**Fibre-laser welding robot on a floor track, with a tilt-turn table**

**Who needs it and why**
- We weld under contract inside our customers' factories, and we build, install and service our own cells.
- Long frames and heavy housings are now welded by hand and then straightened. One robot should do both kinds of work.

**What it must do**
- Six-axis arm: 50 kg at the tool flange, centre up to 150 mm ahead of it; wrist centre to reach 1,800 mm from the swivel axis.
- Floor track: 4 m of travel, end to end within 7 s.
- Repeatability at the weld: ±0.1 mm.
- Table: 1,000 kg, centred on the plate and up to 200 mm above it. Tilts 90° both ways and turns full circle. At least 600 mm across, 650 to 850 mm above the floor.

**Where it works**
- Indoors, two shifts, among spatter and dust, inside a closed laser cabin supplied separately.
- Floor space 8 × 4 m. Flat concrete, no pit.
- Site cranes lift 2,000 kg.

**What it must fit**
- Tool face: ISO 9409-1-80-6-M8.
- Table clamps: 14 mm T-slots to DIN 650.
- Laser fibre with QBH plug, unbroken from source to head, bent no tighter than 150 mm radius.
- Argon at 0.2 bar; filler wire on 300 mm reels.
- Three-phase 200 V, 6 kW mean draw without the laser.

**Service**
- The operator changes the optics' cover glass without tools, within two minutes.
- All axes keep their position through a month without power.
- Our fitters do repairs on site with ordinary tools.

**Volume and cost**
- 60 a year.
- €130,000 each for robot, track and table, without laser source, control cabinet and cabin. We won't pay for tooling that 60 a year can't carry.

# The design

**What the loads ask**

Three cases set the sizes. The table on edge holds 1,000 kg at 440 mm from its tilt axis. The arm, stretched level, holds 50 kg about 2 m from its shoulder. The track moves about 1,800 kg of carriage and arm. Link masses are estimates until the first set is weighed.

**Where the table and the chain go**

The table stands beside the track, 1,410 mm from its middle, so that the track itself can draw a straight seam across the work. A table at the track's end would lose that.

The cable chain decides the length. Fixed at the bed's far end, its loop would run 2.3 m past the bed, and the installation would measure about 8.6 m. I fix it near the middle of the travel, in a tray between the beams. The loop then ends 6.17 m along, and with the near hood the whole is 6.83 m long. From table foot to wall connectors it is 3.35 m wide.

**A straight track on a plain floor**

Two 150 × 200 × 8 mm steel tubes stand on seven pairs of feet, 900 mm apart. With the arm stretched sideways, its 5.6 kN m over the 630 mm rail spacing shifts 8.9 kN, so one rail carries nearly all 18 kN. The swivel stands nearer to one pair of blocks, which then puts about 13 kN on its beam. Midway between feet the beam sags 13,000 × 900³ / (48 × 210,000 × 30.4 million) = 0.03 mm. Feet 1,800 mm apart would allow eight times that, more than the repeatability target.

Tube doesn't arrive straight enough for rails. Steel bars are therefore welded on, then milled and ground on the finished bed, each with a shoulder for rail or rack. The cover bearers are screwed on afterwards, because they would stand in the tool's way.

**Crossing 4 m in time**

A ball screw over this length would whirl at 200 to 300 rpm; with a 20 mm lead, 750 mm/s needs 2,250 rpm. A module 3 rack has no such limit. Its 24-tooth pinion, behind a 15:1 gearbox, asks 2,980 rpm of a 4,500 rpm motor. Accelerating 1,800 kg at 1.5 m/s² takes 2.7 kN; the drive gives 3.3 kN rated and 9 kN peak. The crossing takes 4 / 0.75 + 0.5 = 5.8 s. A jack bolt moves the gearbox plate to set the backlash.

At working speed, two urethane buffers must take ½ × 1,800 × 0.75² = 506 J. If control fails and the motor reaches 4,500 rpm, it is 1,150 J. Their maker has to confirm that capacity.

**An arm that holds itself up**

The shoulder sits 320 mm ahead of the swivel. A 900 mm lower arm and a forearm offset of 790 by 210 mm give 320 + 900 + 817 = 2,037 mm of reach.

At full stretch the shoulder holds (150 × 0.45 + 200 × 1.0 + 35 × 1.7 + 50 × 2.04) × 9.81 = 4.2 kN m. Its drive is rated 4.3 kN m and its reducer 4.9 kN m. Feeder, covers and hoses add perhaps 0.3 kN m. A balancer would relieve the motor, but adds a heavy part to buy and service. As drawn, full stretch can be held only briefly; the choice of motor stays open.

The elbow needs about 1.0 kN m and has 1.49. The swivel's drive carries no weight moment. Its 7 kN m peak turns the stretched arm, about 860 kg m², at 8 rad/s².

Ten M16 screws of class 12.9 join shoulder reducer and lower arm on a 200 mm circle. The 10.5 kN m peak asks 105 kN of friction; ten preloads of about 130 kN at 0.15 give 195 kN.

**Keeping motors out of the wrist**

Three motors in the wrist would be simpler, but moving 9.6 kg forward by 750 mm adds 70 N m to a shoulder with nothing to spare, and each motor is 175 mm long. They lie above the elbow instead. Two tubes and a shaft, one inside another, run through the forearm to sealed reducers.

The payload asks 50 × 9.81 × 0.325 = 159 N m of roll and bend, rated 185 and 190. All 50 kg at the laser beam, 200 mm aside, would ask 98 N m of the flange axis, rated 120.

**Turning a tonne on edge**

Tilting needs 9,810 × 0.44 = 4,316 N m, plus about 320 for plate, hub and turn reducer: 4,640 against 4,700 rated. A hydraulic tilt would keep a pump running out of the 6 kW. An overhung table would bend one upright with the whole load, so a cradle hangs between a reducer and a self-aligning bearing. The bearing's boss is bolted on with room to move, and is lined up with the reducer before tightening.

The plate is 700 mm across, 40 mm thick and 740 mm above the floor. Slots 23 mm deep leave 17 mm under them. On edge, its corners turn past the stand's sole with 34 mm to spare.

**Processes that 60 a year can carry**

Patterns for sand casting are affordable at this volume; dies and press tools aren't. Base and cradle are grey cast iron. Turret, lower arm and elbow are ductile iron, and forearm, wrist body and round cheek are aluminium A356. Castings get about 1.5° of draft and mostly 3 mm or more of stock on the machined faces. Smaller wrist housings are milled from 6061. Most covers are 2 mm sheet, laser-cut, folded and welded. Reducers with their own main bearings are bought, which saves bearing seats at the large joints.

**Light, gas and wire at the head**

Collimator, weaving lens, camera and focus lens stack in aluminium bodies. The cover glass lies in a drawer held by one knurled screw. Argon enters below it and leaves through a brass nozzle, so it sweeps spatter away from the glass. The reel rides on the lower arm and the feeder on the elbow.

**Hoses that follow every joint**

The motor harness climbs through the hollow swivel to junction boxes on turret and elbow. The fibre can't be split, so it arches outside with the hose conduit, clamped at both ends, with a slack loop behind the shoulder. The price is range: the hoses hold the swivel to about −110° to +55° and stop the elbow short of its full travel. The controller must enforce both; the model still lets the swivel turn ±180°.

Two boards with lithium cells keep the encoders counting while the cabinet is off.

**Building and servicing it**

Bed, carriage, arm and table are lifted in separately, each well under 2,000 kg. The bed is levelled and anchored, then come rack, rails and carriage. Base, turret, lower arm, elbow and wrist follow, then head, covers and table, and last the fibre. Grease points, the connector lid and the elbow cover's back are reached without dismantling a joint.

**Check against the brief**

- 50 kg payload: the wrist's 159 N m is within its ratings, but the hand's own weight must still be added. At 1,800 mm the shoulder needs up to about 4.3 kN m with everything fitted, its whole rating; it needs a stronger motor or a lighter arm, then a test. Standing level at full stretch exceeds the motor's continuous rating.
- Reach: met, 2,037 mm.
- Track: 4 m met; 5.8 s calculated.
- ±0.1 mm: to be tested, once the errors of all axes are added up; the rack alone is drawn with 0.12 mm of backlash.
- Table load: not yet shown. When centred, it leaves the tilt drive only 60 N m, on estimated masses; a stronger drive or a plate nearer the tilt axis must widen that. On edge the turn reducer's own bearing takes 9,810 × 0.345 = 3.4 kN m; to be confirmed with its supplier. At full mass and height, more than about 75 mm off centre overloads the tilt drive.
- Table motion and size: met; ±90°, two turns each way, 700 mm across, 740 mm high.
- Floor space: met for all that stands on the floor, 6.83 × 3.35 m, without a pit; the controller must limit the arm's sweep.
- 2,000 kg lifts: met on estimate; bed and table are about 700 kg each, carriage and arm 1,800 kg together.
- Tool face (six M8 on 80 mm, 50 mm pilot), 14 mm T-slots, QBH socket, 300 mm reel, 200 V motors: met.
- Fibre bend: missed as routed. It is tighter than 150 mm above the head and on the carriage; both loops must be widened.
- Argon flow at 0.2 bar and 6 kW mean: to be tested.
- Spatter and dust over two shifts: covers and seals fitted; life to be tested.
- Cover glass: no tools, met; two minutes to be tested.
- A month without power: to be tested.
- Repairs on site: to be tested. Joints are screwed and covers come off, but pressed bearings need a puller and the optics a clean place.
- €130,000: not costed; a priced parts list is due before release. Sand castings, folded covers, tube beams and bought reducers serve it.

design.py (build123d, millimetres) builds the pieces and their assembly, and ends with product, the parts list, where each made piece names the folder of its shop programs. Part 1 of 6:

FILE: design.py
"""Fibre-laser welding robot: a six-axis 50 kg arm on a 4 m floor track, with a tilt-turn table."""

import math
from bisect import bisect
from collections import namedtuple
from contextlib import contextmanager
from functools import cache
from itertools import accumulate

from build123d import *


def ring(pcd, count, first=0, at=(0, 0)):
    """Evenly spaced points on a circle."""
    return polar(pcd, [first + 360 * k / count for k in range(count)], at)


def polar(pcd, angles, at=(0, 0)):
    return [(at[0] + pcd / 2 * math.cos(math.radians(a)), at[1] + pcd / 2 * math.sin(math.radians(a))) for a in angles]


def four(u, v, at=(0, 0)):
    """A point and its mirror images."""
    return [(at[0] + a * u, at[1] + b * v) for a, b in ((1, 1), (-1, 1), (-1, -1), (1, -1))]


def rect(u0, u1, v0, v1, r=0):
    return [(u0, v0, r), (u1, v0, r), (u1, v1, r), (u0, v1, r)]


def mirrored(half):
    """An outline that is symmetric about its first axis, from the half above it."""
    return [*half, *((u, -v, *r) for u, v, *r in reversed(half))]


def seat(axis, level, at=(0, 0), sign=1):
    """The plane of a face that looks along an axis. Points across x are (y, z), across y (x, z), across z (x, y)."""
    k = "xyz".index(axis)
    origin, normal = [*at[:k], level, *at[k:]], [sign * (i == k) for i in range(3)]
    return Plane(tuple(origin), x_dir=(0, 1, 0) if axis == "x" else (1, 0, 0), z_dir=tuple(normal))


# ---- Axes
STROKE = 4000
ARM_Y, BASE_Z = 4505, 600  # the S axis, with the carriage at the far end
SHOULDER = (-320, 650)  # the L axis, from the foot of the base
LOWER_ARM, ELBOW_RISE, FOREARM, HAND = 900, 210, 790, 175
L_BACK, U_DOWN, B_DOWN, T_TURN = 18, 25, 65, 15
TABLE_AT, TILT_Z, TABLE_TOP = (-1410, 4520), 500, 740

# ---- Screws, fits and castings
CLEAR = {3: 3.4, 4: 4.5, 5: 5.5, 6: 6.6, 8: 9, 10: 11, 12: 13.5, 16: 17.5, 20: 22}
HEAD = {3: 5.5, 4: 7, 5: 8.5, 6: 10, 8: 13, 10: 16, 12: 18, 16: 24, 20: 30}
SINK = {4: 8, 5: 9.5, 6: 11, 8: 14, 10: 18, 12: 19.5, 16: 26, 20: 33}
PITCH = {3: 0.5, 4: 0.7, 5: 0.8, 6: 1, 8: 1.25, 10: 1.5, 12: 1.75, 16: 2, 20: 2.5}
SUNK_HEAD = 2.24  # a countersunk head's diameter, in thread diameters
HEX_KEY = {3: 2.5, 4: 3, 5: 4, 6: 5, 8: 6, 10: 8, 12: 10, 16: 14, 20: 17}
PLAY, WIDE_PLAY, LEAD_IN, RECESS = 0.04, 0.1, 1, 4  # on a pilot's diameter, and on a large reducer's; its chamfer; depth of an output's seat
DRAFT, STOCK = 1.5, 3
CLAMP_HOLE = 9  # castings and thick plates are screwed to the mill's plate through these
SHEET, STRAP_T, WASHERS = 2, 4, {12: (35, 5), 16: (30, 3)}  # washers to DIN 6340 and ISO 7089
RIVET_NUTS = {4: (6.1, 10), 6: (9.1, 14)}  # hole and length, for threads in thin walls
GROMMETS = {"monitor": 24, "fibre": 36, "bundle": 64, "pod": 36, "weaver": 24, "harness": 48}  # the holes in the covers
PORT_TAP, PORT_BORE = 10, 6.8  # the M8 grease ports: depth of thread, and the drilling beyond it
GAUGE_D, GAUGE_DEPTH = 7, 10  # a mastering gauge with two pins drops into the holes on both sides of an axis when it stands at zero

# ---- Servo motors, each with a 24 V brake and an absolute encoder
Motor = namedtuple("Motor", "square pilot nose pcd bolt shaft reach key flange stator brake encoder hub seal")
LARGE = Motor(180, 114.3, 3, 200, 12, 35, 79, 10, 18, 150, 60, 45, 55, 72)
MEDIUM = Motor(130, 110, 6, 145, 8, 22, 58, 6, 12, 130, 55, 45, 40, 55)
S_SIZE = LARGE._replace(stator=130)
SMALL = Motor(80, 70, 3, 90, 6, 19, 40, 6, 8, 100, 40, 35, 36, 0)
SEAL_WIDTH = 8
KEY_RISE, KEY_ROOM = {6: 2.5, 10: 3}, 0.3  # DIN 6885-1, by the key's width: how far it stands out of its shaft, and the room over it in the hub

# ---- Cycloidal reducers with their own main bearings
Reducer = namedtuple("Reducer", "d pilot nose flange high output bore case_bolt case_holes out_bolt out_holes")
S_GEAR = Reducer(496, 400, 56, 50, 95, 376, 138, 12, ring(462, 16, 11.25), 16, polar(310, [*range(-60, 121, 20), 220, 240]))
L_GEAR = Reducer(325, 276, 56, 40, 80, 250, 57, 12, ring(302, 16, 11.25), 16, ring(200, 10))
U_GEAR = Reducer(295, 246, 56, 36, 75, 222, 42, 12, ring(272, 12, 15), 12, ring(180, 10))
R_GEAR = Reducer(184, 140, 8, 47, 58, 118, 58, 6, ring(166, 9), 8, ring(94, 6))
B_GEAR = Reducer(144, 112, 14, 26, 38, 96, 30, 6, ring(130, 8, 22.5), 8, ring(74, 8))
T_GEAR = Reducer(120, 92, 10, 26, 36, 80, 26, 5, ring(106, 8, 22.5), 6, polar(64, (30, 150, 210, 330)))
TILT_GEAR = L_GEAR._replace(nose=50, out_holes=polar(200, [90 * k + a for k in range(4) for a in (-22, 0, 22)]))
INPUT_RING, S_BORE_RING, MOTOR_RING = (66, 3), (145, 3), (72, 2)  # O-rings in the faces of the outputs and of the small motors: bore and cord
S_SINK = 20  # the notches for the bolt heads in the S case
S_INPUT, L_INPUT, U_INPUT, TILT_INPUT, TURN_INPUT, SUN_LENGTH = 86, 175, 240, 178, 112, 128  # the input gears, from the motor face
RATIO = {"track": 15, "S": 151, "L": 159, "U": 162, "R": 59, "B": 31, "T": 89, "table": 185}
BEARINGS = {"6801": (12, 14.9, 21, 5), "6901": (12, 16.2, 24, 6), "6805": (25, 28.8, 37, 7), "6907": (35, 41, 55, 10),
            "6808": (40, 44, 52, 7), "2214": (70, 87.5, 125, 31)}  # bore, inner ring, outside, width; all sealed, and greased for life
SEATS = {code: outside - 0.01 * (code != "6808") for code, (_, _, outside, _) in BEARINGS.items()}  # N7 bores for the outer rings; K7 for the thinnest

# ---- Track
BED_LENGTH, BED_Z = 5630, 40
FOOT_YS = [115 + 900 * k for k in range(7)]
BEAM_X, BEAM_W, BEAM_H, BEAM_WALL, BEAM_R = 275, 150, 200, 8, 12
BED_HALF, BED_TOP, TROUGH_HALF = BEAM_X + BEAM_W / 2, BED_Z + BEAM_H, BEAM_X - BEAM_W / 2
CROSS, CROSS_WALL, CROSS_R, CROSS_YS = 100, 6, 12, sorted([*FOOT_YS, 3215])  # the one between the feet bears the chain's fixed end
TROUGH_Z, TROUGH_HOLES = BED_Z + CROSS, (-183, 151)
END_T, END_TOP, HOOD_SCREWS = 15, 320, (200, 290)
HOOD_STAY, HOOD_STAY_TOPS, HOOD_STAY_SIDES, HOOD_SEAM = (12, 40, -240), (-30, -215), [(-110, 308), (-228, 308)], -210
FLOOR_T, FLOOR_X, FLOOR_W = 20, (235, 535), 215
ANCHORS, STUD_AT, GUSSET_Y, GUSSET_T = [(505, -78), (505, 78)], (395, -25), 55, 15
PAD_X, PAD_W = (260, 440), 160
SEAT_T, SEAT_LIP, SEAT_STOCK, SEAT_GRIND, SEAT_RELIEF = 12, 4, 20, 0.2, (4, 0.5)  # rail and rack seats, each with a shoulder to line up against
RAIL_X, RAIL_Y, RAIL_LENGTH, RAIL_W, RAIL_H, RAIL_SINK = 315, 150, 5120, 34, 29, 14  # size 35 profile rail
RAIL_SEAT = (-27, -RAIL_W / 2, 23)  # from the rail's middle: the edge behind the shoulder, the shoulder, the open edge
RAIL_HOLES = [(0, y) for y in range(40, RAIL_LENGTH, 80)]
RAIL_Z, RAIL_SEATS, SEAT_END = BED_TOP + SEAT_T, 4, 10  # the seats are welded on in lengths that stop short of each other
RAIL_BAY = RAIL_LENGTH // RAIL_SEATS
BLOCK_TOP, BLOCK_HOLES = RAIL_Z + 48, four(25, 25)
RACK_MODULE, RACK_TEETH, RACK_LENGTHS, RACK_SIDE, BACKLASH = 3, 540, 5, 29, 0.12
RACK_PITCH = math.pi * RACK_MODULE
RACK_LENGTH, RACK_BAY = round(RACK_TEETH * RACK_PITCH), round(RACK_TEETH * RACK_PITCH / RACK_LENGTHS, 1)
RACK_X, RACK_HOLE_X, RACK_SINK, RACK_SEAT = 214, 14, 9, (32, RACK_SIDE - RACK_MODULE, 2)
BAY_HOLES, BAY_DOWELS = ([(RACK_HOLE_X, round(k * RACK_BAY / 16, 1)) for k in places] for places in (range(1, 16, 2), (2, 14)))
RACK_HOLES, RACK_DOWELS = ([(x, y + k * RACK_BAY) for k in range(RACK_LENGTHS) for x, y in spots] for spots in (BAY_HOLES, BAY_DOWELS))
BEARER_X, BEARER_W, BEARER_H, BEARER_WALL, BEARER_R, BEARER_CAP = 263, 30, 80, 3, 5, 20
BEARER_END, BEARER_SINK, BEARER_BOLTS = 3, 18, [(0, BED_LENGTH / 2 + 470 * (k - 5.5)) for k in range(12)]  # the gap to the end plates, and the countersunk screws into the beams
COVER_X, COVER_Z, COVER_T, EDGE_BAR = (220, 455), BED_TOP + BEARER_H + BEARER_CAP, 5, 20
COVER_LENGTH, EDGE_X = BED_LENGTH / 3, COVER_X[1] - EDGE_BAR / 2
COVER_HOLES, EDGE_BOLTS, COVER_PLUG, COVER_PLUG_D = [COVER_LENGTH / 2 + 235 * (k - 3.5) for k in range(8)], (45, 85), (RAIL_X, 1535), 25
BEARER_HOLES = [y + k * COVER_LENGTH for k in range(3) for y in COVER_HOLES]
EDGE_ENDS = [*EDGE_BOLTS, *(BED_LENGTH - y for y in EDGE_BOLTS)]
BRIGHT_X, BRIGHT_LENGTH, BRIGHT_HOLES = (228, 410), 205, [(310, 30), (310, 185)]
TREAD_T, TREAD_X, TREAD_Z, TREAD_FOOT = 3, (-166, 134), 320, 32
TREAD_YS = ((0, 1599), (1600, 3190))  # tread and tray are bent in lengths under 2 m
LANDING_HALF, LANDING_LENGTH, LANDING_HOLES = 212, 340, four(125, 125, (sum(TREAD_X) / 2, 175))
TREAD_PITCH, TREAD_SLOT = 50, (26, 4)
TRAY_YS, TRAY_SIDE, TRAY_LAP = ((3200, 4629), (4630, 5860)), 50, 30
TROUGH_YS = [*CROSS_YS, FOOT_YS[5] + TRAY_LAP]
HOOD_HEM = [(-660, 55), (-275, 55), (-275, 165), (8, 165), (8, 335)]
HOOD = [(-2, 335), (-460, 335), (-660, 175), (-660, 55)]
BUFFER_AT, BUFFER_D, BUFFER_LENGTH, BUFFER_THREAD, BUFFER_STUD = (395, 285), 80, 80, 12, 15  # beside the rail, where the saddle's face is widest
STOP, STOP_T = [(290, BED_TOP), (435, BED_TOP), (435, 305), (413, 327), (365, 327), (290, 265)], 60
CHAIN_X, CHAIN_H, CHAIN_WALL, CHAIN_PITCH, CHAIN_TOP = (-170, 110), 80, 8, 90, 830
CHAIN_START, CHAIN_END, CHAIN_LOOP, CHAIN_SPLIT = 3230, 5310, 5825, 330
CHAIN_HOLES, CHAIN_INSET = (-130, 70), 45
DUCT, DUCT_Y = [(1380, 0), (1380, 160), (1080, 60), (BED_HALF + SHEET, 60), (BED_HALF + SHEET, 100)], (4800, 5200)
DUCT_PLUGS, DUCT_FIBRE, DUCT_SCREWS = [(4835 + 56 * k, 80) for k in range(5)], (5165, 60), [(4850, 85), (5150, 85)]
DUCT_HOSES, HOSE_THREAD = [(5112, z) for z in (45, 80, 115)], 16  # water in, water out and argon
BED_EARTH, DECK_EARTH, SOLE_EARTH = (5240, 85), (490, -280), (440, 100)

# ---- Carriage, from the S axis
DECK_HALF, DECK_Y, DECK_Z, DECK_T = 550, (-355, 765), 450, 40
SKIRT_W, SKIRT_T, SKIRT_Z = 390, 25, 240
SKIRT_YS = (DECK_Y[0] + SKIRT_W / 2, DECK_Y[1] - SKIRT_W / 2)
SKIRT_PITCH, SKIRT_ROWS = 120, (320, 378)
SKIRT_HOLES = [(k * SKIRT_PITCH, z) for k in (-1, 0, 1) for z in SKIRT_ROWS]
SADDLE_W, SADDLE_YS = 150, (DECK_Y[0] + 75, DECK_Y[0] + 255, DECK_Y[1] - 255, DECK_Y[1] - 75)  # two blocks at each corner
STRIP_X, STRIP_Z, SADDLE_BOLTS, SADDLE_BOLT_SEAT = 455, DECK_Z - DECK_T + 2, [(493, -45), (493, 45)], DECK_Z - 17  # the deck's machined strips
SADDLE_NOSE, SADDLE_CHIN, SADDLE_SINK = COVER_Z - 5, BLOCK_TOP - 16, 11
SADDLE = [(280, SADDLE_NOSE), (280, SADDLE_CHIN), (355, SADDLE_CHIN), (385, 235), (485, 235), (DECK_HALF - SKIRT_T, 270), (DECK_HALF - SKIRT_T, STRIP_Z),
          (460, STRIP_Z), (460, 315, 4), (428, 315, 4), (415, SADDLE_NOSE)]
BLOCK_POCKET = rect(260, RAIL_X + 35, -64, 64, 10)
DECK_BOLTS = [(s * x, y + v) for s in (1, -1) for y in SADDLE_YS for x, v in SADDLE_BOLTS]
OIL_Z, OIL_D, OIL_OFF, CLIP_SCREW = 435, 8, 10, 14
SIDE_CLIPS, END_CLIPS = [DECK_Y[0] + 25 + 214 * k for k in range(6)], (-330, -130)
DISTRIBUTOR, DISTRIBUTOR_AT, DISTRIBUTOR_HOLES = (100, 30, 25), (150, DECK_Y[0] + 15), [(-40, 0), (40, 0)]
PEDESTAL_HALF, PEDESTAL_T, WALL_T, WALL_Y, WALL_XS, GUSSET_TOE = 295, 28, 20, 265, (-200, 275), -480
PEDESTAL_PLATE, PEDESTAL_BORE, WALL_WINDOW = 30, 300, (-160, 520, 150, 70)
DECK_CLAMPS, PEDESTAL_CLAMPS, MESH_CLAMPS = four(300, 150, (0, 520)), four(240, 60) + four(60, 240), four(98, 55)
PINION_TEETH, PINION_BORE, PINION_KEY, PINION_W, PINION_HUB = 24, 32, 10, 30, (56, 22)
PINION_AT, PINION_Z = (RACK_X - RACK_MODULE * PINION_TEETH / 2, 520), RAIL_Z + 1
RACK_Y = ARM_Y + PINION_AT[1] - 500 * RACK_PITCH
Gear = namedtuple("Gear", "module count backlash teeth hub bore key screw collar", defaults=[0])
TRACK_PINION = Gear(RACK_MODULE, PINION_TEETH, BACKLASH, (0, PINION_W), (PINION_HUB[0], PINION_W, PINION_W + PINION_HUB[1]), PINION_BORE, PINION_KEY, (8, 41))
GEARBOX_NOSE, GEARBOX_FLANGE, GEARBOX_HIGH, GEARBOX_HOLES = 110, 15, 170, ring(165, 4)
MESH_PLATE, MESH_T, MESH_BOLTS, MESH_TRAVEL, JACK_GAP = (115, 135), 20, four(75, 105), 3, 15  # the plate that sets the pinion's mesh
GEARBOX_Z, JACK_AT = DECK_Z + MESH_T, (PINION_AT[0] - MESH_PLATE[0] - JACK_GAP, PINION_AT[1])
WIPER_D, WIPER_STEM, WIPER_AT = 40, 8, (RACK_X - RACK_MODULE - 19.5, 715)
GUARD_X, GUARD_HALF, GUARD_Z, GUARD_FOOT = (140, 207), 115, 244, 40
GUARD_HOLES = [(175, PINION_AT[1] + s * (GUARD_HALF + 22)) for s in (1, -1)]
BOX_Y, FOOT, BOX_KNEE, BOX_TOP = (305, 915), 30, 680, 905
BOX = [(330, BOX_TOP), (-305, BOX_TOP), (-375, 820)]
BOX_HOLES = [(BOX[0][0] + 17, y) for y in (495, 725)] + [(BOX[-1][0] - 17, y) for y in (345, 725)]
TAB, TAB_T, BOX_TABS = 25, 6, [(BOX_Y[0] + 12.5, 520), (BOX_Y[0] + 12.5, 790), (BOX_Y[1] - 12.5, 710), (BOX_Y[1] - 12.5, 790)]
STOP_BUTTON_AT, BOX_OUTLET, BOX_OUTLET_W = (-245, 770), (400, 560), 130
POST_T, POST_Y, POST_HOLES = 6, (660, 740, 905), [(x, 690) for x in CHAIN_HOLES]
PLUG_BOX_X, PLUG_BOX_Y, PLUG_BOX_TOP, PLUG_BOX_WING = (305, 543), (-320, -60), 885, (185, -215)
PLUG_BOX_HOLES = [(x, PLUG_BOX_Y[0] - 17) for x in (340, 510)] + [(x, PLUG_BOX_Y[1] + 17) for x in (340, 430)]
PLUG_BOX_INLET, PLUG_BOX_INLET_W = (500, 535), 100
PLUG_LID, PLUG_LID_RIM, PLUG_LID_SCREWS = (192, 525, 470, 870), 30, [(x, z) for x in (205, 512) for z in (485, 670, 855)]
PANEL_X, PANEL_Y, PANEL_T, PANEL_TOP = 400, (-300, -80), 3, 820  # the connector panel
PANEL_HOLES = [(PANEL_X + 35, y) for y in (-270, -110)]
SOCKET_AT, SOCKET_CUT, SOCKET_HOLES = [(y, 535) for y in (-215, -160, -105)], (35, 108), [(0, -65), (0, 65)]  # size 24 B housings
BOARD_AT, BOARD, BOARD_T, BOARD_HOLES, BOARD_RISE = (-190, 735), (120, 70), 1.6, four(55, 30), 8
BOARD_PLUGS, CELLS_AT, CELL_PEGS = {"J1": (40, -22), "J2": (-40, -22), "J3": (-28, -22)}, [(-14, 4), (-14, 23)], [(2.75, 6), (49.2, -6)]  # Keystone 2460 holders
HOSE_POST, HOSE_POST_HOLES, DECK_POST = (60, 320, 56), [(-32, -15), (-32, 15)], (546, 160)  # width, height and foot of the posts that hold the hoses' arch
CLAMP_BLOCK, CLAMP_Z, CLAMP_WAYS, CLAMP_SCREWS, CONDUIT_D, FIBRE_D = (76, 62, 30), 300, (24, 58), (-24, 24), 36, 12

# ---- Base and turret, from the foot of the base
BASE_HALF, BASE_FLANGE, BASE_RELIEF, BASE_R, BASE_ROOM, BASE_HIGH = 275, 45, (110, 12), 252, 220, 200
BASE_BOLTS, BASE_DOWELS, BASE_BOLT_SEAT = four(245, 190) + four(190, 245), [(240, 150), (-240, -150)], 42
BASE_CLAMPS, BASE_GATE = ring(530, 4), rect(BASE_HALF - 1, BASE_HALF + 17, 161, 239, 9)  # a flat is left where a runner is milled off
S_SEAT = seat("z", BASE_HIGH)
BASE_FLOOR, S_SEAL, S_NIPPLE_AT = (105, 125), (100, 120, 12), (250, 134)  # the floor that holds the S reducer's grease, its seal on the centre tube, and the inlet
CENTRE_TUBE, S_VENT, S_VENT_Z = (90, 108, 325), (42, 42), 340  # the tube's bore, foot and top
DISC_R, DISC_Z, DISC_SEAT = 268, (284, 345), 319
S_MOTOR_AT, S_MOTOR_Z = (0, -148), 336
S_MOTOR = seat("z", S_MOTOR_Z, S_MOTOR_AT)
S_SKIM = 412
S_PAD = [(-96, -54, 10), (100, -54), (100, 190, 10), (220, 190, 10), (220, -290), (-215, -290), (-215, -122, 10), (-96, -122, 10)]
SPLITTER, SPLITTER_HOLES, TURRET_SPLITTER = (100, 170, 90), [(0, -97), (0, 97)], (165, 8)  # the harness's junction boxes
TURRET_CLAMPS, TURRET_EARTH, TURRET_POST = polar(470, (5, 60, 120, -5)), (178, -175), (109, 150)
RING_R, L_MOTOR_Y, L_SEAT_Y = 182, -65, 90
L_SEAT, L_MOTOR = seat("y", L_SEAT_Y, SHOULDER), seat("y", L_MOTOR_Y, SHOULDER, -1)
L_NIPPLE, L_VENT = ((SHOULDER[0] + s * 85, SHOULDER[1] + s * 102) for s in (1, -1))
NECK = [(-250, 320), (-70, 320), (-100, 480, 200), (-150, 690), (-455, 550), (-285, 385, 60)]
NECK_POCKET = [(-234, 350, 12), (-102, 350, 12), (-126, 480, 100), (-160, 620, 12), (-385, 520, 12), (-262, 402, 40)]
STAYS, STAY_T, STAY_W, STAY_LEG, STAY_HOLES = [(102, -165), (-160, -165)], 6, 80, 42, [(30, -18), (30, 18)]
STAY_TOPS, STAY_FEET = ([(x + side * u, y + v) for x, y in STAYS for u, v in STAY_HOLES] for side in (-1, 1))
CASING_Z, CASING, CASING_CHIN, CASING_EAVE = (380, 777), [(-450, -330), (45, -330), (235, -275), (235, -70)], (-402, 470), (110, 720)
RIM_RISE, RIM_SCREWS, CHIN_SCREWS = 25, (-365, -175, 15), (-280, -120)  # the screws of the strips that stiffen the casing's lower edge
NOSE, NOSE_Y = [(-450, 772), (-530, 772), (-575, 730), (-575, 625), (-451, 570)], (-305, -70)
MONITOR, MONITOR_AT, MONITOR_HOLES = (305, 235, 45), (-325, -315, 972), four(50, 50)  # VESA 100
MONITOR_FEET, MONITOR_LEAD = [(-285, -290), (-285, -230)], (-230, -290)

# ---- Lower arm, from the L axis, z along it
ARM_PARTING, ARM_OUT, ARM_WALL = 280, 330, 16
L_HUB_R, U_HUB_R, HUB_WEB = 170, 148, 34
U_SEAT_Y, U_MOTOR_Y = 150, -70
L_FACE, U_FACE = L_SEAT_Y + L_GEAR.high, U_SEAT_Y + U_GEAR.high
# Rows: along, front, back, near side, far side, fullness, parting
ARM_ROWS = [(z, *sizes, 4.5, ARM_PARTING) for z, *sizes in [(70, -128, 142, 182, 322), (200, -95, 160, 186, 324), (400, -60, 158, 218, 325),
                                                            (620, -40, 150, 228, 324), (760, -62, 135, 232, 322), (850, -108, 122, 234, 320)]]
ARM_ROOM, ARM_GATE = (130, 795), rect(-39, 39, -L_HUB_R - 16, -L_HUB_R + 2, 9)
CORE_HOLES, CORE_HOLE_D = [(25, 315), (55, 570)], 70
ARM_CLAMPS = [(95, 250), (95, 690)]
SLEEVE_X, SLEEVE_Z, SLEEVE_Y, SLEEVE_T = (10, 235), (290, 720), (331, 379), 6
SLEEVE_POSTS, SPOOL_AT, SPINDLE_HOLES = [(100, 370), (45, 470), (45, 650)], (160, 400), ring(72, 3)
HOSE_SCREWS, HOSE_Z, HOSE_EYE = [(355, 670), (355, 700)], 785, (-85, 440)
SLEEVE_WAYS, SLEEVE_CLAMP_ZS, SLEEVE_CLAMP_XS, SLEEVE_WAY_Y = (200, 155), (310, 700), (140, 171), 353  # conduit and fibre inside the sleeve
# Their slack for L's whole range: the level under the turret's post, the loop's corners on the turret, and the level under the sleeve
HOSE_LOOPS = [(410, [(-80, 350, 380), (-330, 360, 550)], 230), (430, [(-220, 360, 340), (-370, 340, 630)], 210)]
SPOOL_D, SPOOL_BORE, SPOOL_Y, SPOOL_W = 300, 50.5, 465, 103  # a 300 wire reel to EN ISO 544
FELT_T, FELT_FITTED, SPINDLE_SEAT, KNOB_STUD = 4, 3, 100, 25  # the reel's brake: the spindle ends inside the reel, so that the knob sets the felt's pressure

# ---- Upper arm, from the U axis, -x along the forearm
BARREL_R, ELBOW_X, ELBOW_HALF, ELBOW_TOP = 165, -130, 150, 372
U_SEAT, U_MOTOR = seat("y", U_SEAT_Y), seat("y", U_MOTOR_Y, sign=-1)
ELBOW_WINDOW, ELBOW_LUGS = rect(-128, 128, 167, 269, 10), polar(372, (-75, -20))
ELBOW_WALL = [(-136, 88), (-136, ELBOW_TOP + 6), (-52, ELBOW_TOP + 6), (-52, 345, 8), (-72, 330, 12), (-72, 160, 15), (-45, 145), (-95, 106)]
ELBOW_FACE, WINDOW_DEPTH, U_NIPPLE, U_VENT = (112, 308), 62, (82, 0), (-82, 0)
AXIS = (0, ELBOW_RISE)
CASE_HALF, CASE_R, CASE_BOLTS, CASE_DOWELS = (138, 90), 20, four(120, 74, AXIS), [(-90, ELBOW_RISE + 75), (90, ELBOW_RISE - 75)]
MOTOR_PLATE_T, CASE_T, CASE_ROOM, SPACER_T, SPACER_SPIGOT = 20, 68, 54, 60, 50
CASE_X = ELBOW_X - MOTOR_PLATE_T
ROOT_X, ROOT_PILOT, ROOT_BOLTS = CASE_X - CASE_T, 100, polar(154, [a * s for a in (45, 75, 105, 135) for s in (1, -1)])
MODULE, WHEEL_TEETH, MOTOR_TEETH, IDLER_TEETH, FINE_BACKLASH = 1.5, 70, 42, 56, 0.08  # the wrist's spur gears
MOTOR_SPAN = MODULE * (WHEEL_TEETH + MOTOR_TEETH) / 2
R_MOTOR, B_MOTOR = (seat("x", ELBOW_X, (s * MOTOR_SPAN, ELBOW_RISE)) for s in (1, -1))
T_MOTOR = seat("x", ELBOW_X + SPACER_T, AXIS)
B_WHEEL_X, R_WHEEL_X, CASE_NIPPLE, CASE_DRAIN = -152, -178, (-180, ELBOW_RISE), (-196, 0)  # a hex key reaches the R wheel through the drain
Shaft = namedtuple("Shaft", "d bore start end keys body", defaults=[()])  # start, end and keys along x; body: diameter, from and to, between the journals
FLAT_KEY = (6, 4, 18)  # DIN 6885-3
R_TUBE = Shaft(40, 31, -178, -568, (-193, -545), (44, ROOT_X + RECESS, -518.5))
B_TUBE = Shaft(25, 16, -144, -750, (-164, -738), (28, -176, -701.5))
TUBE_SEAL, RETAINER_T = (28, 35, 4), 0.4  # the seal between the two tubes, and the ring before the R tube's bearing
T_SHAFT = Shaft(12, 0, -112, -779, ())
T_JOURNAL = (11.98, 32)  # the motor locates the T shaft; its front end slides in its bearing as the forearm grows with heat
R_WHEEL, B_WHEEL = (Gear(MODULE, WHEEL_TEETH, FINE_BACKLASH, (0, 12), (t.d + 18, 12, 24), t.d, FLAT_KEY[0], (5, 18), collar) for t, collar in ((R_TUBE, 0), (B_TUBE, CASE_X - B_WHEEL_X)))
R_PINION, B_PINION = (Gear(MODULE, MOTOR_TEETH, FINE_BACKLASH, (x - ELBOW_X - 13, x - ELBOW_X + 1), (SMALL.hub, x - ELBOW_X + 1, -5), SMALL.shaft, SMALL.key, (5, -13)) for x in (R_WHEEL_X, B_WHEEL_X))
IDLER = Gear(MODULE, IDLER_TEETH, FINE_BACKLASH, (2, 12), (26, 12, 30), T_SHAFT.d, 0, (5, 22), 2)
COUPLING, KEY_WAY_AT, KEY_WAY_D = (30, -140, -80), (-97, -9), 11  # a hex key reaches the coupling's screw from the elbow's top
ROLL_X = 215  # the roll flange, behind the wrist's centre
R_SEAT = seat("x", ROLL_X)
TUBE_END = -FOREARM + ROLL_X + R_GEAR.high
TUBE_SKIN = [(90, ROOT_X + 8), (90, ROOT_X - 30, 8), (82, ROOT_X - 42, 20), (66, -360, 150), (66, -440, 60), (91, -490, 20), (91, TUBE_END - 8)]
TUBE_ROOM = [(32, ROOT_X + 8), (32, ROOT_X - 22, 6), (66, ROOT_X - 52, 15), (56, -360, 100), (56, -470, 15), (32, -492, 6), (32, TUBE_END - 8)]
COWL = [(205, 185), (205, 330), (160, ELBOW_TOP + SHEET), (-215, ELBOW_TOP + SHEET), (-295, 300), (-295, 135), (-262, 105), (-160, 105)]
COWL_X, COWL_OUTLET, COWL_INLET, FIBRE_INLET, COWL_SPLITTER = (-172, 240), (-200, 318), (-20, 290), (120, 215), (185, 0)
COWL_LAP, COWL_SCREWS, CONDUIT_THREAD = (212, 195, 290), [(225, 210), (225, 275)], 50  # the back is a cap that comes off
DRESS_T, DRESS_HALF, DRESS_X, DRESS_BOLTS = 6, 150, (-185, 285), [(x, y) for x in (-112, -74) for y in (-105, -70, 70, 105)]
DRESS_Z, DRESS_EARTH = ELBOW_TOP + SHEET + DRESS_T, (115, -115)
FEEDER, FEEDER_SLOPE, FEEDER_SHIFT, FEEDER_HOLES = (265, 110, 135), 60, 105, four(60, 68)
FEEDER_SEAT, FEEDER_MOTOR_END, FEEDER_MOTOR_HOLES = 55 - FEEDER[0] / 2, -12 - FEEDER[0] / 2, [(-16, 73), (-46, 116)]
SWIVEL_AT, SWIVEL_HOLES, SWIVEL_BORE, BUNDLE_D = (85, 0), ring(124, 4, 45), 86, 52

# ---- Wrist, from its centre
WRIST_ROWS = [(20, -37, 37, -54, 44, 4, 0), (100, -37, 37, -54, 44, 4, 0), (125, -48, 48, -55, 50, 3, 0),
              (150, -61, 61, -58, 58, 2.3, 0), (175, -69, 69, -69, 69, 2, 0), (200, -72, 72, -72, 72, 2, 0)]
WRIST_NOSE = mirrored([(-57, 57, 57), (22, 57, 30), (41, 39, 10), (84, 39)])
WRIST_RING, WRIST_STEP, WRIST_SIDE, ROLL_FLANGE, WRIST_NECK = 73, 26, -58, 20, 152
B_SEAT = seat("y", 48)
B_BEARING_X, WHEEL_ROOM = 64, (96, 12)
PINION_SEAT_X, PINION_END, CIRCLIP = B_BEARING_X + 2 * BEARINGS["6907"][3], 88, (33, 42, 1.5)  # the bevel pinion runs in two bearings; DIN 471: groove, outside, thickness
BUSH_D, BUSH_BORE, BUSH_X, BUSH_FLANGE, BUSH_RECESS, BUSH_HOLES = 56, 48, 195, (80, 6), 88, ring(68, 3, 90)
NOSE_PORT, CHEEK_PORTS, YOKE_PORT, WRIST_GAUGE_Y = (0, -10), [(0, -78), (-MODULE * IDLER_TEETH, -78)], (-106, 0), -32
YOKE_HALF, YOKE_X, YOKE_STEP = 62, -124, (-76, 24)
YOKE = mirrored([(YOKE_X, YOKE_HALF), (-96, YOKE_HALF, 10), (-60, 14, 6)])
T_SEAT = seat("x", YOKE_X, sign=-1)
CROSS_X = -MODULE * IDLER_TEETH
CROSS_AT, BOSS_D, MITRE = [(0, 0), (CROSS_X, 0)], 35, (10, 15, 29)
CHEEK, CHEEK_Y, CHEEK_FLOOR, LID_Y, IDLER_ROOM = rect(-138, 54, -56, 56, 16), -86, -70, -108, 91
CHEEK_BOLTS, LID_SCREWS = [(-113, -46), (-113, 46)], [(x, s * z) for x, z in ((CROSS_X / 2, 47), (41, 42)) for s in (1, -1)]
LID_BEVEL, LID_ROOM = 2, rect(CROSS_X - 30, 30, -30, 30, 30)
DOME_R, DOME_TOP, DOME_BOLTS, DOME_BOLT_SEAT, DOME_DOWELS = 92, 108, [(-104, -36), (-104, 36)], 83, [(-92, -16), (-92, 16)]
CROSS_SHAFT, FLAT, FLAT_LENGTH, B_STUB, B_STUB_KEY = (-11, -100), 1, 16, 14, 5
FLANGE_D, FLANGE_T, TOOL_HOLES, TOOL_PILOT, TOOL_PILOT_DEPTH, TOOL_DOWEL = 100, 15, ring(80, 6), 50, 6, (0, 40)  # ISO 9409-1-80-6-M8
T_DOWEL = (0, -32)  # clocks the flange on its reducer

# ---- Welding head, from the tool flange
SENSOR_D, SENSOR_H, SENSOR_HOLES = 170, 85, four(36, 20)
BEAM_AT, BODY_HALF, BODY_BOLTS = (-200, 0), 50, four(39, 39)
BRACKET_X, BRACKET_HALF, BRACKET_H, BRACKET_WALL = (BEAM_AT[0] + BODY_HALF, 55), 44, 75, 12
BRACKET_ROOM = rect(BRACKET_X[0] + BRACKET_WALL, BRACKET_X[1] + 20, 8 - BRACKET_HALF, BRACKET_HALF - 8, 10)
BRACKET_HOLES = [(y, z) for y in (-18, 18) for z in (-115, -145)]
FOCUS_Z, WEAVE_Z, BEAM_BORE, LENS_CELL, WEAVER = (-215, -45), (-45, 120), 44, (62, 40), (76, 60)
CAMERA_HOLES, FIBRE_HOLES = [(-22, -31), (22, -31), (0, 38)], ring(56, 4, 45)  # the camera goes on one way only
CAMERA_STEM, CAMERA_RING, FIBRE_SPIGOT, CELL_PLAY, CELL_CORD = (56, 80), (58, 2), (38, 5), 0.2, 2  # an O-ring on each lens cell presses it to its seat
COLLIMATOR_SPIGOT, COLLIMATOR_CELL, BODY_GRIP, WEAVER_LEAD = 62, (50, 30), 64, (0, 0)
CAMERA_Z, COLLIMATOR_H, SNOUT_H, NOZZLE_LENGTH, FOCAL_LENGTH = 65, 210, 60, 155, 400
SNOUT_HALF, SNOUT_GRIP, SNOUT_BOLTS, NOZZLE_BOLTS, WINDOW = 40, 38, four(30, 30), ring(44, 3, 60), (42, 8)
SNOUT_BORE, SNOUT_DOWELS, NOZZLE_SPIGOT, WINDOW_BORE, FOCUS_FLOOR = 32, [(-33, 0), (33, 0)], 3, 30, 15
DRAWER_HALF, DRAWER_END, DRAWER_T, DRAWER_FRONT, DRAWER_SCREW, DRAWER_PLAY = 24, -26, 12, (6, 25), (0, -19), 0.1  # the cover glass is changed in its drawer
WEAVE_HALF, BODY_DOWELS, COLLIMATOR_HOLES = 64, [(0, -44), (0, 44)], ring(87, 4)
SHROUD_X, SHROUD_Z, SHROUD_SCREWS = (-152, -274), (-35, 240), [(-220, -20), (-220, 100)]
POD, POD_Z, POD_INLET = (-350, 60), (-20, 165), (-305, 30)
MAST_X, MAST_HALF, MAST_T, MAST_Z, MAST_SCREWS = (-160, -248), 35, 4, (247, 385), [(-200, 265), (-200, 305)]
CLAMP_AT = (-262, 490)
GUIDE_ANGLE, GUIDE_SCREWS = 25, [(-14, -245), (14, -245)]
GUIDE_ROOT, GUIDE_T, GUIDE_LEG, GUIDE_SETTING = (BEAM_AT[0] - SNOUT_HALF, -290), 3, 55, 3
GUIDE_TUBE, WIRE_TIP = (8, 2, 40, 200), (6, 15)  # diameter, wall, from and to along the wire; the tip's diameter and its distance from the focus
GAS_PORT, FITTING_LENGTH = (0, FOCUS_Z[0] - SNOUT_H / 2), 20
FOCUS_POINT = (*BEAM_AT, FOCUS_Z[1] - LENS_CELL[1] / 2 - FOCAL_LENGTH)

# ---- Table, from the floor under its middle
STAND_HALF, STAND_Z, SOLE_T = 175, 50, 30
SOLE = mirrored([(-475, 275, 25), (-185, 275, 25), (-185, 205, 25), (150, 205, 25), (150, 275, 25), (420, 275, 25), (420, 225, 25), (565, 225, 25)])
SHOES, SHOE, SHOE_Y = (-295, 260), (330, 270), SOLE[0][1] + JACK_GAP
SHOE_BOLTS, SHOE_ANCHORS, CHOCK, CHOCK_HOLES = [(-75, -60), (75, -60)], [(-130, 100), (130, 100)], (200, 70, 25), [(-45, 35), (45, 35)]
IDLER_X, DRIVE_X, SIDE_T = (-320, -280), (295, 345), 12
IDLER_BOSS, IDLER_BORE, IDLER_SEAT, IDLER_WAY, IDLER_BOLTS = (250, 50), 110, 38, 130, ring(190, 4, 45, (0, TILT_Z))
IDLER_BEARING_X, TABLE_BOARD = -277, (40, 235)
STAND_CLAMPS, STAND_WAY = four(120, 70, (0, 190)), (-40, 95)
RIB_XS, RIB = (-300, 305), (85, 110)
ARCH_HALF, ARCH_X, DRIVE_ARCH_X = 165, (-430, -320), (345, 520)
ARCH_HOLES = [(20, -110), (20, 40)]
BONNET, BONNET_HALF = [(522, 290), (600, 290), (665, 380), (665, 595), (522, 595)], 112
MOTOR_WINDOW = rect(-95, 95, 305, 591, 3)
TIE, TIE_X, TIE_AT, TABLE_OUTLET, TABLE_OUTLET_W = (50, 3, 5), 365, (195, 75), (-40, 105), 50
TABLE_SPLITTER = (440, -40)
TILT_OUT = DRIVE_X[0] + RECESS
TILT_SEAT, TILT_MOTOR = seat("x", TILT_OUT - TILT_GEAR.high), seat("x", DRIVE_X[1], (0, TILT_Z))
TILT_RING, TILT_GRIP, TILT_ROOM, TILT_ROOM_X, TILT_PORT_X, TURN_PORTS = 345, 28, rect(-120, 120, -35, 35, 10), 155, 161, [(0, 95), (0, -95)]
TURN_Z, TURN_MOTOR_Z = 105, 15  # the cradle is measured from the tilt axis
TURN_SEAT, TURN_MOTOR = seat("z", TURN_Z), seat("z", TURN_MOTOR_Z, sign=-1)
CRADLE_X, CRADLE_HALF, CRADLE_Z, CRADLE_HUB_X, CRADLE_HUB_R = (-190, 185), 170, (-110, 97), -215, 95
CRADLE_CLAMPS, CRADLE_DOGS, CRADLE_ROOM = four(108, 125), [(-50, -187), (50, -187)], rect(-168, 140, -142, 142, 15)
CRADLE_CORNERS = [mirrored([(-142, 30, 20), (-122, 76, 20), (-70, 126, 6), (-70, 141, 6), (-167, 141, 15)]),
                  *([(70, s * 141, 6), (70, s * 126, 6), (122, s * 76, 6), (139, s * 76, 6), (139, s * 141, 15)] for s in (1, -1))]
TURN_PAD, CRADLE_ROOF, CRADLE_EARTH = rect(-72, 72, -72, 72, 10), TURN_MOTOR_Z - STOCK, (-95, 0)
TRUNNION_D, TRUNNION_BOLTS, TRUNNION_BORE = 80, ring(52, 4, 45), 32
CAN_X, CAN_HALF, CAN_Z, CAN_HOLES = (-150, 90), 141, -255, [(x, y) for x in (-110, 50) for y in (-158, 158)]
HUB_D, HUB_T, HUB_GRIP, HUB_BOLTS, HUB_DOWELS = 310, 20, 7.5, four(50, 50), [(125, 35), (-125, -35)]
PLATE_HALF, PLATE_FLAT, PLATE_T = 350, 225, 40
SLOTS, SLOT_W, SLOT_NECK, SLOT_HEAD = [100 * (k - 3) for k in range(7)], 14, 13, (24, 10)  # DIN 650
FIXTURE_HOLES = [p for a in (-150, -50, 50, 150) for b in (-250, 250) for p in ((a, b), (b, a))]
FIXTURE_SINK, EDGE_HOLES = 24, [(u, -PLATE_T / 2) for u in (-150, -50, 50, 150)]
PLATE = mirrored([(PLATE_HALF, PLATE_FLAT, 4), (PLATE_FLAT, PLATE_HALF, 4), (-PLATE_FLAT, PLATE_HALF, 4), (-PLATE_HALF, PLATE_FLAT, 4)])
PLATE_CLAMPS, HUB_CLAMPS = four(250, 250), ring(270, 4, 45)


# ---- Features. Each works on the part that is being built, along "x", "y", "z" or the normal of a plane.
CUT, KEEP = Mode.SUBTRACT, Mode.INTERSECT


def outline(points):
    """A face through corners (u, v) or (u, v, radius)."""
    corners, spots = [], [Vector(p[0], p[1]) for p in points]
    for k, (p, here) in enumerate(zip(points, spots)):
        back, on = (spots[k - 1] - here).normalized(), (spots[(k + 1) % len(spots)] - here).normalized()
        radius, half = p[2] if len(p) > 2 else 0, math.radians(back.get_angle(on)) / 2
        leg, rise = radius / math.tan(half), radius / math.sin(half) - radius
        corners.append((here + back * leg, here + (back + on).normalized() * rise, here + on * leg) if radius else (here,))
    edges = []
    for corner, following in zip(corners, corners[1:] + corners[:1]):
        if len(corner) == 3:
            edges.append(Edge.make_three_point_arc(*corner))
        if (corner[-1] - following[0]).length > 1e-6:
            edges.append(Edge.make_line(corner[-1], following[0]))
    return Face(Wire(edges))


def prism(axis, faces, a, b, mode=Mode.ADD, draft=0):
    """Extrudes sketches from a to b; with draft they narrow toward b."""
    plane = {"x": Plane.YZ, "y": Plane.XZ, "z": Plane.XY}[axis] if isinstance(axis, str) else axis
    a, b = (-a, -b) if isinstance(axis, str) and axis == "y" else (a, b)
    extrude([plane.offset(a) * f for f in faces], abs(b - a), dir=plane.z_dir * math.copysign(1, b - a), taper=draft, mode=mode)


def slab(axis, points, a, b, mode=Mode.ADD, draft=0):
    prism(axis, [outline(points)], a, b, mode, draft)


def rod(axis, d, a, b, spots=((0, 0),), mode=Mode.ADD):
    prism(axis, [Pos(*spot) * Face(Wire.make_circle(d / 2)) for spot in spots], a, b, mode)


def hole(axis, d, a, b, spots=((0, 0),)):
    rod(axis, d, a, b, spots, CUT)


def turn(axis, profile, at=(0, 0), mode=Mode.ADD):
    """Revolves a section of (radius, place along the axis) corners."""
    plane = seat(axis, 0, at) if isinstance(axis, str) else axis
    revolve(Plane(plane.origin, plane.x_dir, -plane.y_dir) * outline(profile), Axis(plane.origin, plane.z_dir), mode=mode)


def cone(axis, r, a, b, at=(0, 0), edge=0, mode=Mode.ADD):
    """A cast boss or pocket: radius r at a, drawn in toward b, where its edge is rounded."""
    turn(axis, [(0, a), (r, a), (r - abs(b - a) * math.tan(math.radians(DRAFT)), b, edge), (0, b)], at, mode)


def register(plane, d, depth, lead=LEAD_IN, above=0):
    """A bore into a face, with its lead-in."""
    mouth = [(d / 2 + lead, above), (0, above)] if above else [(0, 0)]
    turn(plane, [(0, -depth), (d / 2, -depth), (d / 2, -lead), (d / 2 + lead, 0), *mouth], mode=CUT)


def band(path, t, radius=None):
    """The section of bent sheet: its thickness lies to the left of the path."""
    spots, radius = [Vector(*p) for p in path], radius or t
    ways = [(b - a).normalized() for a, b in zip(spots, spots[1:])]
    right, left = [], []
    for here, before, after in zip(spots, ways[:1] + ways, ways + ways[-1:]):
        side = Vector(-before.Y - after.Y, before.X + after.X) * (t / (1 + before.dot(after)))
        bend = before.cross(after).Z
        radii = (0, 0) if abs(bend) < 1e-9 else (radius + t, radius) if bend > 0 else (radius, radius + t)
        right.append((here.X, here.Y, radii[0]))
        left.append((here.X + side.X, here.Y + side.Y, radii[1]))
    return right + left[::-1]


def fold(axis, path, t, a, b, radius=None):
    slab(axis, band(path, t, radius), a, b)


def box_tube(axis, w, h, wall, r, a, b):
    slab(axis, rect(-w / 2, w / 2, -h / 2, h / 2, r), a, b)
    slab(axis, rect(-w / 2 + wall, w / 2 - wall, -h / 2 + wall, h / 2 - wall, r - wall), a, b, CUT)


def spur(module, count, backlash):
    """Involute teeth, 20 degrees, with one tooth on the first axis."""
    pitch, angle = module * count / 2, math.radians(20)
    base, root, tip = pitch * math.cos(angle), pitch - 1.25 * module, pitch + module
    roll = lambda r: math.tan(math.acos(base / r)) - math.acos(base / r)
    half = lambda r: (math.pi * module - backlash) / (4 * pitch) + roll(pitch) - roll(max(r, base))
    spot = lambda r, a: Vector(r * math.cos(a), r * math.sin(a))
    edges, step = [], 2 * math.pi / count
    for k in range(count):
        rise, fall = ([spot(r, k * step + s * half(r)) for r in (root, pitch, tip)] for s in (-1, 1))
        edges += [Edge.make_three_point_arc(*rise), Edge.make_line(rise[-1], fall[-1]), Edge.make_three_point_arc(*fall[::-1]),
                  Edge.make_line(fall[0], spot(root, (k + 1) * step - half(root)))]
    return Face(Wire(edges))


def keyway(d, width, a, b):
    slab("z", rect(0, d / 2 + KEY_RISE[width] + KEY_ROOM, -width / 2, width / 2), a, b, CUT)


def fitted_key(d, width, a, b):
    half = width / 2 - 0.01
    slab("z", rect(0, d / 2 + KEY_RISE[width], -half, half), a, b)


def section(x, y0, y1, z0, z1, n, mid):
    """A cast outline across X: widest at mid, and leaning in from there by the draft. n: 2 an ellipse, 6 nearly square."""
    y, half, edges = (y0 + y1) / 2, (y1 - y0) / 2, []
    for high in (z1 - mid, z0 - mid):
        lean = math.tan(math.radians(DRAFT + 0.5)) * abs(high)
        turns = [k * math.pi / 400 for k in range(401)]
        rise = [abs(math.sin(t)) ** (2 / n) if 0 < k < 400 else 0 for k, t in enumerate(turns)]
        fine = [Vector(x, y + (half - lean * r) * math.copysign(abs(math.cos(t)) ** (2 / n), math.cos(t)), mid + high * r) for t, r in zip(turns, rise)]
        run = [0, *accumulate((b - a).length for a, b in zip(fine, fine[1:]))]
        spots = [(bisect(run, s := run[-1] * k / 12) - 1, s) for k in range(1, 12)]
        points = [fine[0], *(fine[i] + (fine[i + 1] - fine[i]) * ((s - run[i]) / (run[i + 1] - run[i])) for i, s in spots), fine[-1]]
        ways = [Vector(0, -lean, way * high).normalized() * (run[-1] / 12) for way in (1, -1)]
        edges.append(Edge.make_spline(points, ways, parameters=list(range(13)), scale=False))
    return Wire(edges)


def row_at(rows, x):
    """The row at x, on curves that pass through the given rows and never overshoot them."""
    rates = [[(v - u) / (b[0] - a[0]) for u, v in zip(a, b)] for a, b in zip(rows, rows[1:])]
    slopes = [rates[0], *([2 * p * q / (p + q) if p * q > 0 else 0 for p, q in zip(a, b)] for a, b in zip(rates, rates[1:])), rates[-1]]
    k = min(bisect([r[0] for r in rows], x), len(rows) - 1) - 1
    h = rows[k + 1][0] - rows[k][0]
    t = (x - rows[k][0]) / h
    return [(1 + 2 * t) * (1 - t) ** 2 * a + t * (1 - t) ** 2 * h * p + t * t * (3 - 2 * t) * b + t * t * (t - 1) * h * q
            for a, b, p, q in zip(rows[k], rows[k + 1], slopes[k], slopes[k + 1])]


def flowing(rows, plane, wall=0, span=None, count=14):
    """A smooth body through rows along the plane's X; with a wall, the room inside it."""
    a, b = span or (rows[0][0], rows[-1][0])
    even = [row_at(rows, a + (b - a) * k / (count - 1)) for k in range(count)]
    return Solid.make_loft([plane * section(x, y0 + wall, y1 - wall, z0 + wall, z1 - wall, n, mid) for x, y0, y1, z0, z1, n, mid in even])


def motor_holes(m):
    return ring(m.pcd, 4, 45)


def motor_seat(plane, m, wall):
    """Pilot, lip seal's seat, way for the input gear and four tapped holes."""
    register(plane, m.pilot, m.nose + 1, 0.5)
    register(plane.offset(-m.nose - 1), m.seal, SEAL_WIDTH + 2, 0.5)
    hole(plane, m.hub + 6, 0, -wall)
    hole(plane, m.bolt, 0, -2 * m.bolt - 2, motor_holes(m))


def case_seat(plane, g):
    """Pilot and tapped holes for a reducer's case."""
    register(plane, g.pilot, g.nose + 1)
    hole(plane, g.case_bolt, 0, -2.5 * g.case_bolt - 2, g.case_holes)


def output_seat(plane, g, grip, through, proud=0):
    """On the reducer's plane: the recess for its output, and counterbored holes for the bolts."""
    face = plane.offset(g.high)
    register(Plane(face.origin, face.x_dir, -face.z_dir).offset(RECESS), g.output, RECESS, above=proud)
    hole(face, CLEAR[g.out_bolt], 0, grip, g.out_holes)
    hole(face, SINK[g.out_bolt], grip, through, g.out_holes)


def port(plane, depth):
    """A grease port, drilled through to the room behind it."""
    hole(plane, 8, 0, -PORT_TAP)
    hole(plane, PORT_BORE, 0, -depth)


def gauge_hole(plane):
    hole(plane, GAUGE_D, 2, -GAUGE_DEPTH)


def ring_groove(plane, size):
    """For an O-ring in a face, which is squeezed by a fifth."""
    bore, cord = size
    turn(plane, rect(bore / 2, bore / 2 + 1.35 * cord, -0.8 * cord, 0), mode=CUT)


# ---- Standard parts
def hexagon(flats):
    return ring(flats / math.cos(math.pi / 6), 6)


@cache
def make_cap_screw(d, length):
    with BuildPart() as screw:
        rod("z", d, -length, 0)
        rod("z", HEAD[d], 0, d)
        slab("z", hexagon(HEX_KEY[d]), 0.45 * d, d, CUT)
    return screw.part


@cache
def make_button_screw(d, length):
    r, high = {4: 3.8, 5: 4.75, 6: 5.25, 8: 7}[d], 0.55 * d
    with BuildPart() as screw:
        turn("z", [(0, -length), (d / 2, -length), (d / 2, 0), (r, 0), (r, 0.3 * high), (0.5 * r, high), (0, high)])
        slab("z", hexagon(HEX_KEY[d] - 1), 0.3 * high, high, CUT)
    return screw.part


@cache
def make_sunk_screw(d, length):
    r = SUNK_HEAD * d / 2
    with BuildPart() as screw:
        turn("z", [(0, -length), (d / 2, -length), (d / 2, d / 2 - r), (r, 0), (0, 0)])
        slab("z", hexagon(HEX_KEY[d] - 1), -0.4 * d, 0, CUT)
    return screw.part

@cache
def make_hex_bolt(d, length):
    with BuildPart() as bolt:
        rod("z", d, -length, 0)
        slab("z", hexagon(1.5 * d), 0, 0.625 * d)
    return bolt.part


@cache
def make_set_screw(d, length):
    with BuildPart() as screw:
        turn("z", [(0, -length), (d / 2 - 0.6, -length), (d / 2, 0.6 - length), (d / 2, 0), (0, 0)])
        slab("z", hexagon(d / 2), -0.4 * length, 0, CUT)
    return screw.part


@cache
def make_nut(d):
    flats, high = {5: (8, 4.7), 20: (30, 18)}[d]  # ISO 4032
    with BuildPart() as nut:
        slab("z", hexagon(flats), 0, high)
        hole("z", d, 0, d)
    return nut.part


@cache
def make_stud(d, length):
    with BuildPart() as stud:
        rod("z", d, -length, 0)
    return stud.part


@cache
def make_dowel(d, length):
    with BuildPart() as dowel:
        turn("z", [(0, 0), (0.4 * d, 0), (d / 2, 0.1 * d), (d / 2, length - 0.1 * d), (0.4 * d, length), (0, length)])
    return dowel.part


def make_washer(d):
    outside, t = WASHERS[d]
    with BuildPart() as washer:
        rod("z", outside, 0, t)
        hole("z", d + 1, 0, t)
    return washer.part


def make_rivet_nut(d):
    """Flush in its wall, which lies from z = 0 down. Its small head and the bulge behind the wall are left off"""
    outside, length = RIVET_NUTS[d]
    with BuildPart() as nut:
        rod("z", outside, 0, -length)
        hole("z", d, 0, -length)
    return nut.part


def make_earth_lug():
    with BuildPart() as lug:
        slab("z", [(-6, -6, 6), (6, -6, 3), (14, -3), (14, 3), (6, 6, 3), (-6, 6, 6)], 0, 1)
        rod("x", 7, 10, 24, [(0, 3.6)])
        hole("z", CLEAR[6], 0, 1)
    return lug.part


def make_anchor():
    """A wedge anchor with its nut and washer; its length in the concrete is left off"""
    with BuildPart() as anchor:
        rod("z", 16, -FLOOR_T, 26)
        rod("z", 30, 0, 3)
        slab("z", hexagon(24), 3, 17)
    return anchor.part


def key_outline(play=0):
    w, _, length = FLAT_KEY
    return rect(-length / 2 - play, length / 2 + play, -w / 2 - play, w / 2 + play, w / 2 + play)


def make_key():
    with BuildPart() as key:
        slab("z", key_outline(0.005), -FLAT_KEY[1] / 2, FLAT_KEY[1] / 2)
    return key.part


@cache
def make_bearing_ring(code, outer):
    bore, race, outside, width = BEARINGS[code]
    play = 0.03 * outer
    r, top, low, high = race / 2 + play, (3 * race + outside) / 8 + play, width / 3 - play, 2 * width / 3 + play
    seat_r = outside / 2 if outer else bore / 2 - (0.006 if bore > 18 else 0.005)
    with BuildPart() as part:
        turn("z", [(seat_r, 0), (r, 0), (r, low), (top, low), (top, high), (r, high), (r, width), (seat_r, width)])
    return part.part


@cache
def make_lip_seal(d, outside, width):
    r, rim, wall = d / 2, outside / 2, min(2, width / 4)
    with BuildPart() as seal:
        turn("z", [(r, 1), (r + wall, 1), (r + wall, width - wall), (rim - wall, width - wall), (rim - wall, 0), (rim, 0), (rim, width), (r, width)])
    return seal.part


def make_circlip():
    groove, outside, t = CIRCLIP
    with BuildPart() as clip:
        rod("z", outside - 1.5, 0, t)
        hole("z", groove, 0, t)
        slab("z", rect(0, outside, -2, 2), 0, t, CUT)
    return clip.part


def make_o_ring(bore, cord):
    with BuildPart() as seal:
        Torus((bore + cord) / 2, cord / 2)
    return seal.part


def make_grease_nipple():
    with BuildPart() as nipple:
        turn("z", [(0, -6), (4, -6), (4, 2), (2.4, 5), (2.4, 8), (3.3, 9), (2, 12), (0, 12)])
        slab("z", hexagon(10), 0, 4)
    return nipple.part


# ---- Motors: the shaft points to -z from the mounting face
def octagon(flats):
    return ring(flats / math.cos(math.pi / 8), 8, 22.5)


def make_stator(m):
    half = m.square / 2
    with BuildPart() as stator:
        slab("z", rect(-half, half, -half, half, m.bolt), 0, m.flange)
        rod("z", m.pilot - PLAY, -m.nose, 0)
        slab("z", octagon(m.square - 2), m.flange, m.stator)
        hole("z", CLEAR[m.bolt], 0, m.flange, motor_holes(m))
        hole("z", m.shaft + 0.06, -m.nose, m.stator)
        hole("z", half + 1, m.flange + 8, m.stator - 12)
        rod("y", 0.26 * m.square, half - 2, half + 0.2 * m.square, [(0, m.stator - 0.2 * m.square)])  # power and brake plug
        if m is SMALL:
            ring_groove(seat("z", 0, sign=-1), MOTOR_RING)
    return stator.part


def make_rotor(m):
    with BuildPart() as rotor:
        rod("z", m.shaft, -m.reach, m.stator + m.brake / 2)
        rod("z", m.square / 2, m.flange + 8.05, m.stator - 12.05)
        rod("z", 0.6 * m.square, m.stator + m.brake / 2 - 4, m.stator + m.brake / 2)  # brake disc
        rod("z", 10, m.stator, m.stator + m.brake + 14)
        rod("z", 0.4 * m.square, m.stator + m.brake + 12, m.stator + m.brake + 14)  # code disc
        fitted_key(m.shaft, m.key, -m.reach + 2, -m.nose - 8)
    return rotor.part


def make_brake(m):
    with BuildPart() as brake:
        slab("z", octagon(m.square - 6), m.stator, m.stator + m.brake)
        hole("z", m.shaft + 2, m.stator, m.stator + m.brake)
        hole("z", 0.6 * m.square + 2, m.stator + m.brake / 2 - 4.3, m.stator + m.brake / 2 + 0.3)
    return brake.part


def make_encoder(m):
    low, r = m.stator + m.brake, 0.34 * m.square
    with BuildPart() as encoder:
        turn("z", [(0, low + m.encoder), (r - 2, low + m.encoder, 6), (r, low), (r - 3, low), (r - 4, low + m.encoder - 4), (0, low + m.encoder - 4)])
        rod("y", 0.18 * m.square, r - 3, r + 0.2 * m.square, [(0, low + m.encoder / 2)])  # signal plug
    return encoder.part


# ---- Reducers
O_RING, O_RING_Z = 3, -8


def o_ring_bore(g):
    return g.pilot - 1.6 * O_RING


def spigot(d):
    """A reducer's pilot, for a bore of that diameter."""
    return d - (WIDE_PLAY if d > 200 else PLAY)


def race(g, play=0):
    r, mid = spigot(g.output) / 2 + play, (g.flange - g.nose) / 2
    return [(r, 2 - g.nose - 3 * bool(play)), (r, mid - 5 - play), (r + 3, mid - 5 - play), (r + 3, mid + 5 + play), (r, mid + 5 + play), (r, g.high)]


def make_reducer_case(g):
    r = spigot(g.pilot) / 2
    with BuildPart() as case:
        turn("z", [(0, -g.nose), (r - 1, -g.nose), (r, 1 - g.nose), (r, 0), (g.d / 2, 0), (g.d / 2, g.flange - 1), (g.d / 2 - 1, g.flange), (r, g.flange), (r, g.high - 6), (0, g.high - 6)])
        turn("z", [(0, -g.nose - 1), *race(g, 0.04), (0, g.high)], mode=CUT)
        if g.nose > 20:
            turn("z", rect(o_ring_bore(g) / 2, r + 1, O_RING_Z - 2, O_RING_Z + 2), mode=CUT)
        if g in (R_GEAR, U_GEAR, TILT_GEAR):
            rod("z", g.pilot - 4, -g.nose, 1.5 - g.nose)
            hole("z", (LARGE if g is TILT_GEAR else MEDIUM).hub + 2, -g.nose, 0)
        if g is R_GEAR:  # the case turns with the wrist, which is screwed to it
            hole("z", g.case_bolt, 0, 16, g.case_holes)
            hole("z", SINK[g.out_bolt] + 4, -g.nose, 1.5 - g.nose, g.out_holes)
        else:
            hole("z", CLEAR[g.case_bolt], 0, g.flange, g.case_holes)
        if g is S_GEAR:
            hole("z", 38, g.flange - S_SINK, g.flange, g.case_holes)
    return case.part


def out_depth(g):
    return 2 * g.out_bolt + 2


def face_rings(g):
    """The O-rings that keep a large reducer's grease from the joint with its link. The wrist's reducers are sealed units."""
    return [(INPUT_RING, S_MOTOR_AT), (S_BORE_RING, (0, 0))] if g is S_GEAR else [(INPUT_RING, (0, 0))] * (g.nose > 20)


def make_reducer_output(g):
    with BuildPart() as output:
        turn("z", [(g.bore / 2, 2 - g.nose), *race(g), (g.bore / 2, g.high)])
        if g is R_GEAR:
            hole("z", CLEAR[g.out_bolt], -g.nose, g.high, g.out_holes)
            hole("z", SINK[g.out_bolt], -g.nose, 3, g.out_holes)
        else:
            hole("z", g.out_bolt, g.high, g.high - out_depth(g), g.out_holes)
        if g is S_GEAR:
            hole("z", LARGE.hub + 2, g.high, g.high - 55, [S_MOTOR_AT])
        for size, at in face_rings(g):
            ring_groove(seat("z", g.high, at), size)
        if g is T_GEAR:
            hole("z", 6, g.high, g.high - 9, below([T_DOWEL]))
        if g in (R_GEAR, B_GEAR, T_GEAR):
            hole("z", g.bore + 6.1, 9.95, 20.05)
    return output.part


def make_input_gear(m, length):
    """The reducer's input gear, keyed to the motor's shaft; z = 0 is the motor's face."""
    r, top = m.hub / 2, -m.nose - 2
    waist = [(r, -m.reach - 6), (0.7 * r, -m.reach - 12), (0.7 * r, 30 - length), (r, 24 - length)] if length > m.reach + 50 else []
    with BuildPart() as gear:
        turn("z", [(0, top), (r, top), *waist, (r, 1 - length), (r - 1, -length), (0, -length)])
        hole("z", m.shaft, top, -m.reach - 1)
        keyway(m.shaft, m.key, top, -m.reach - 1)
        hole("y", 6, 0, r, [(0, -m.reach + 14)])
    return gear.part
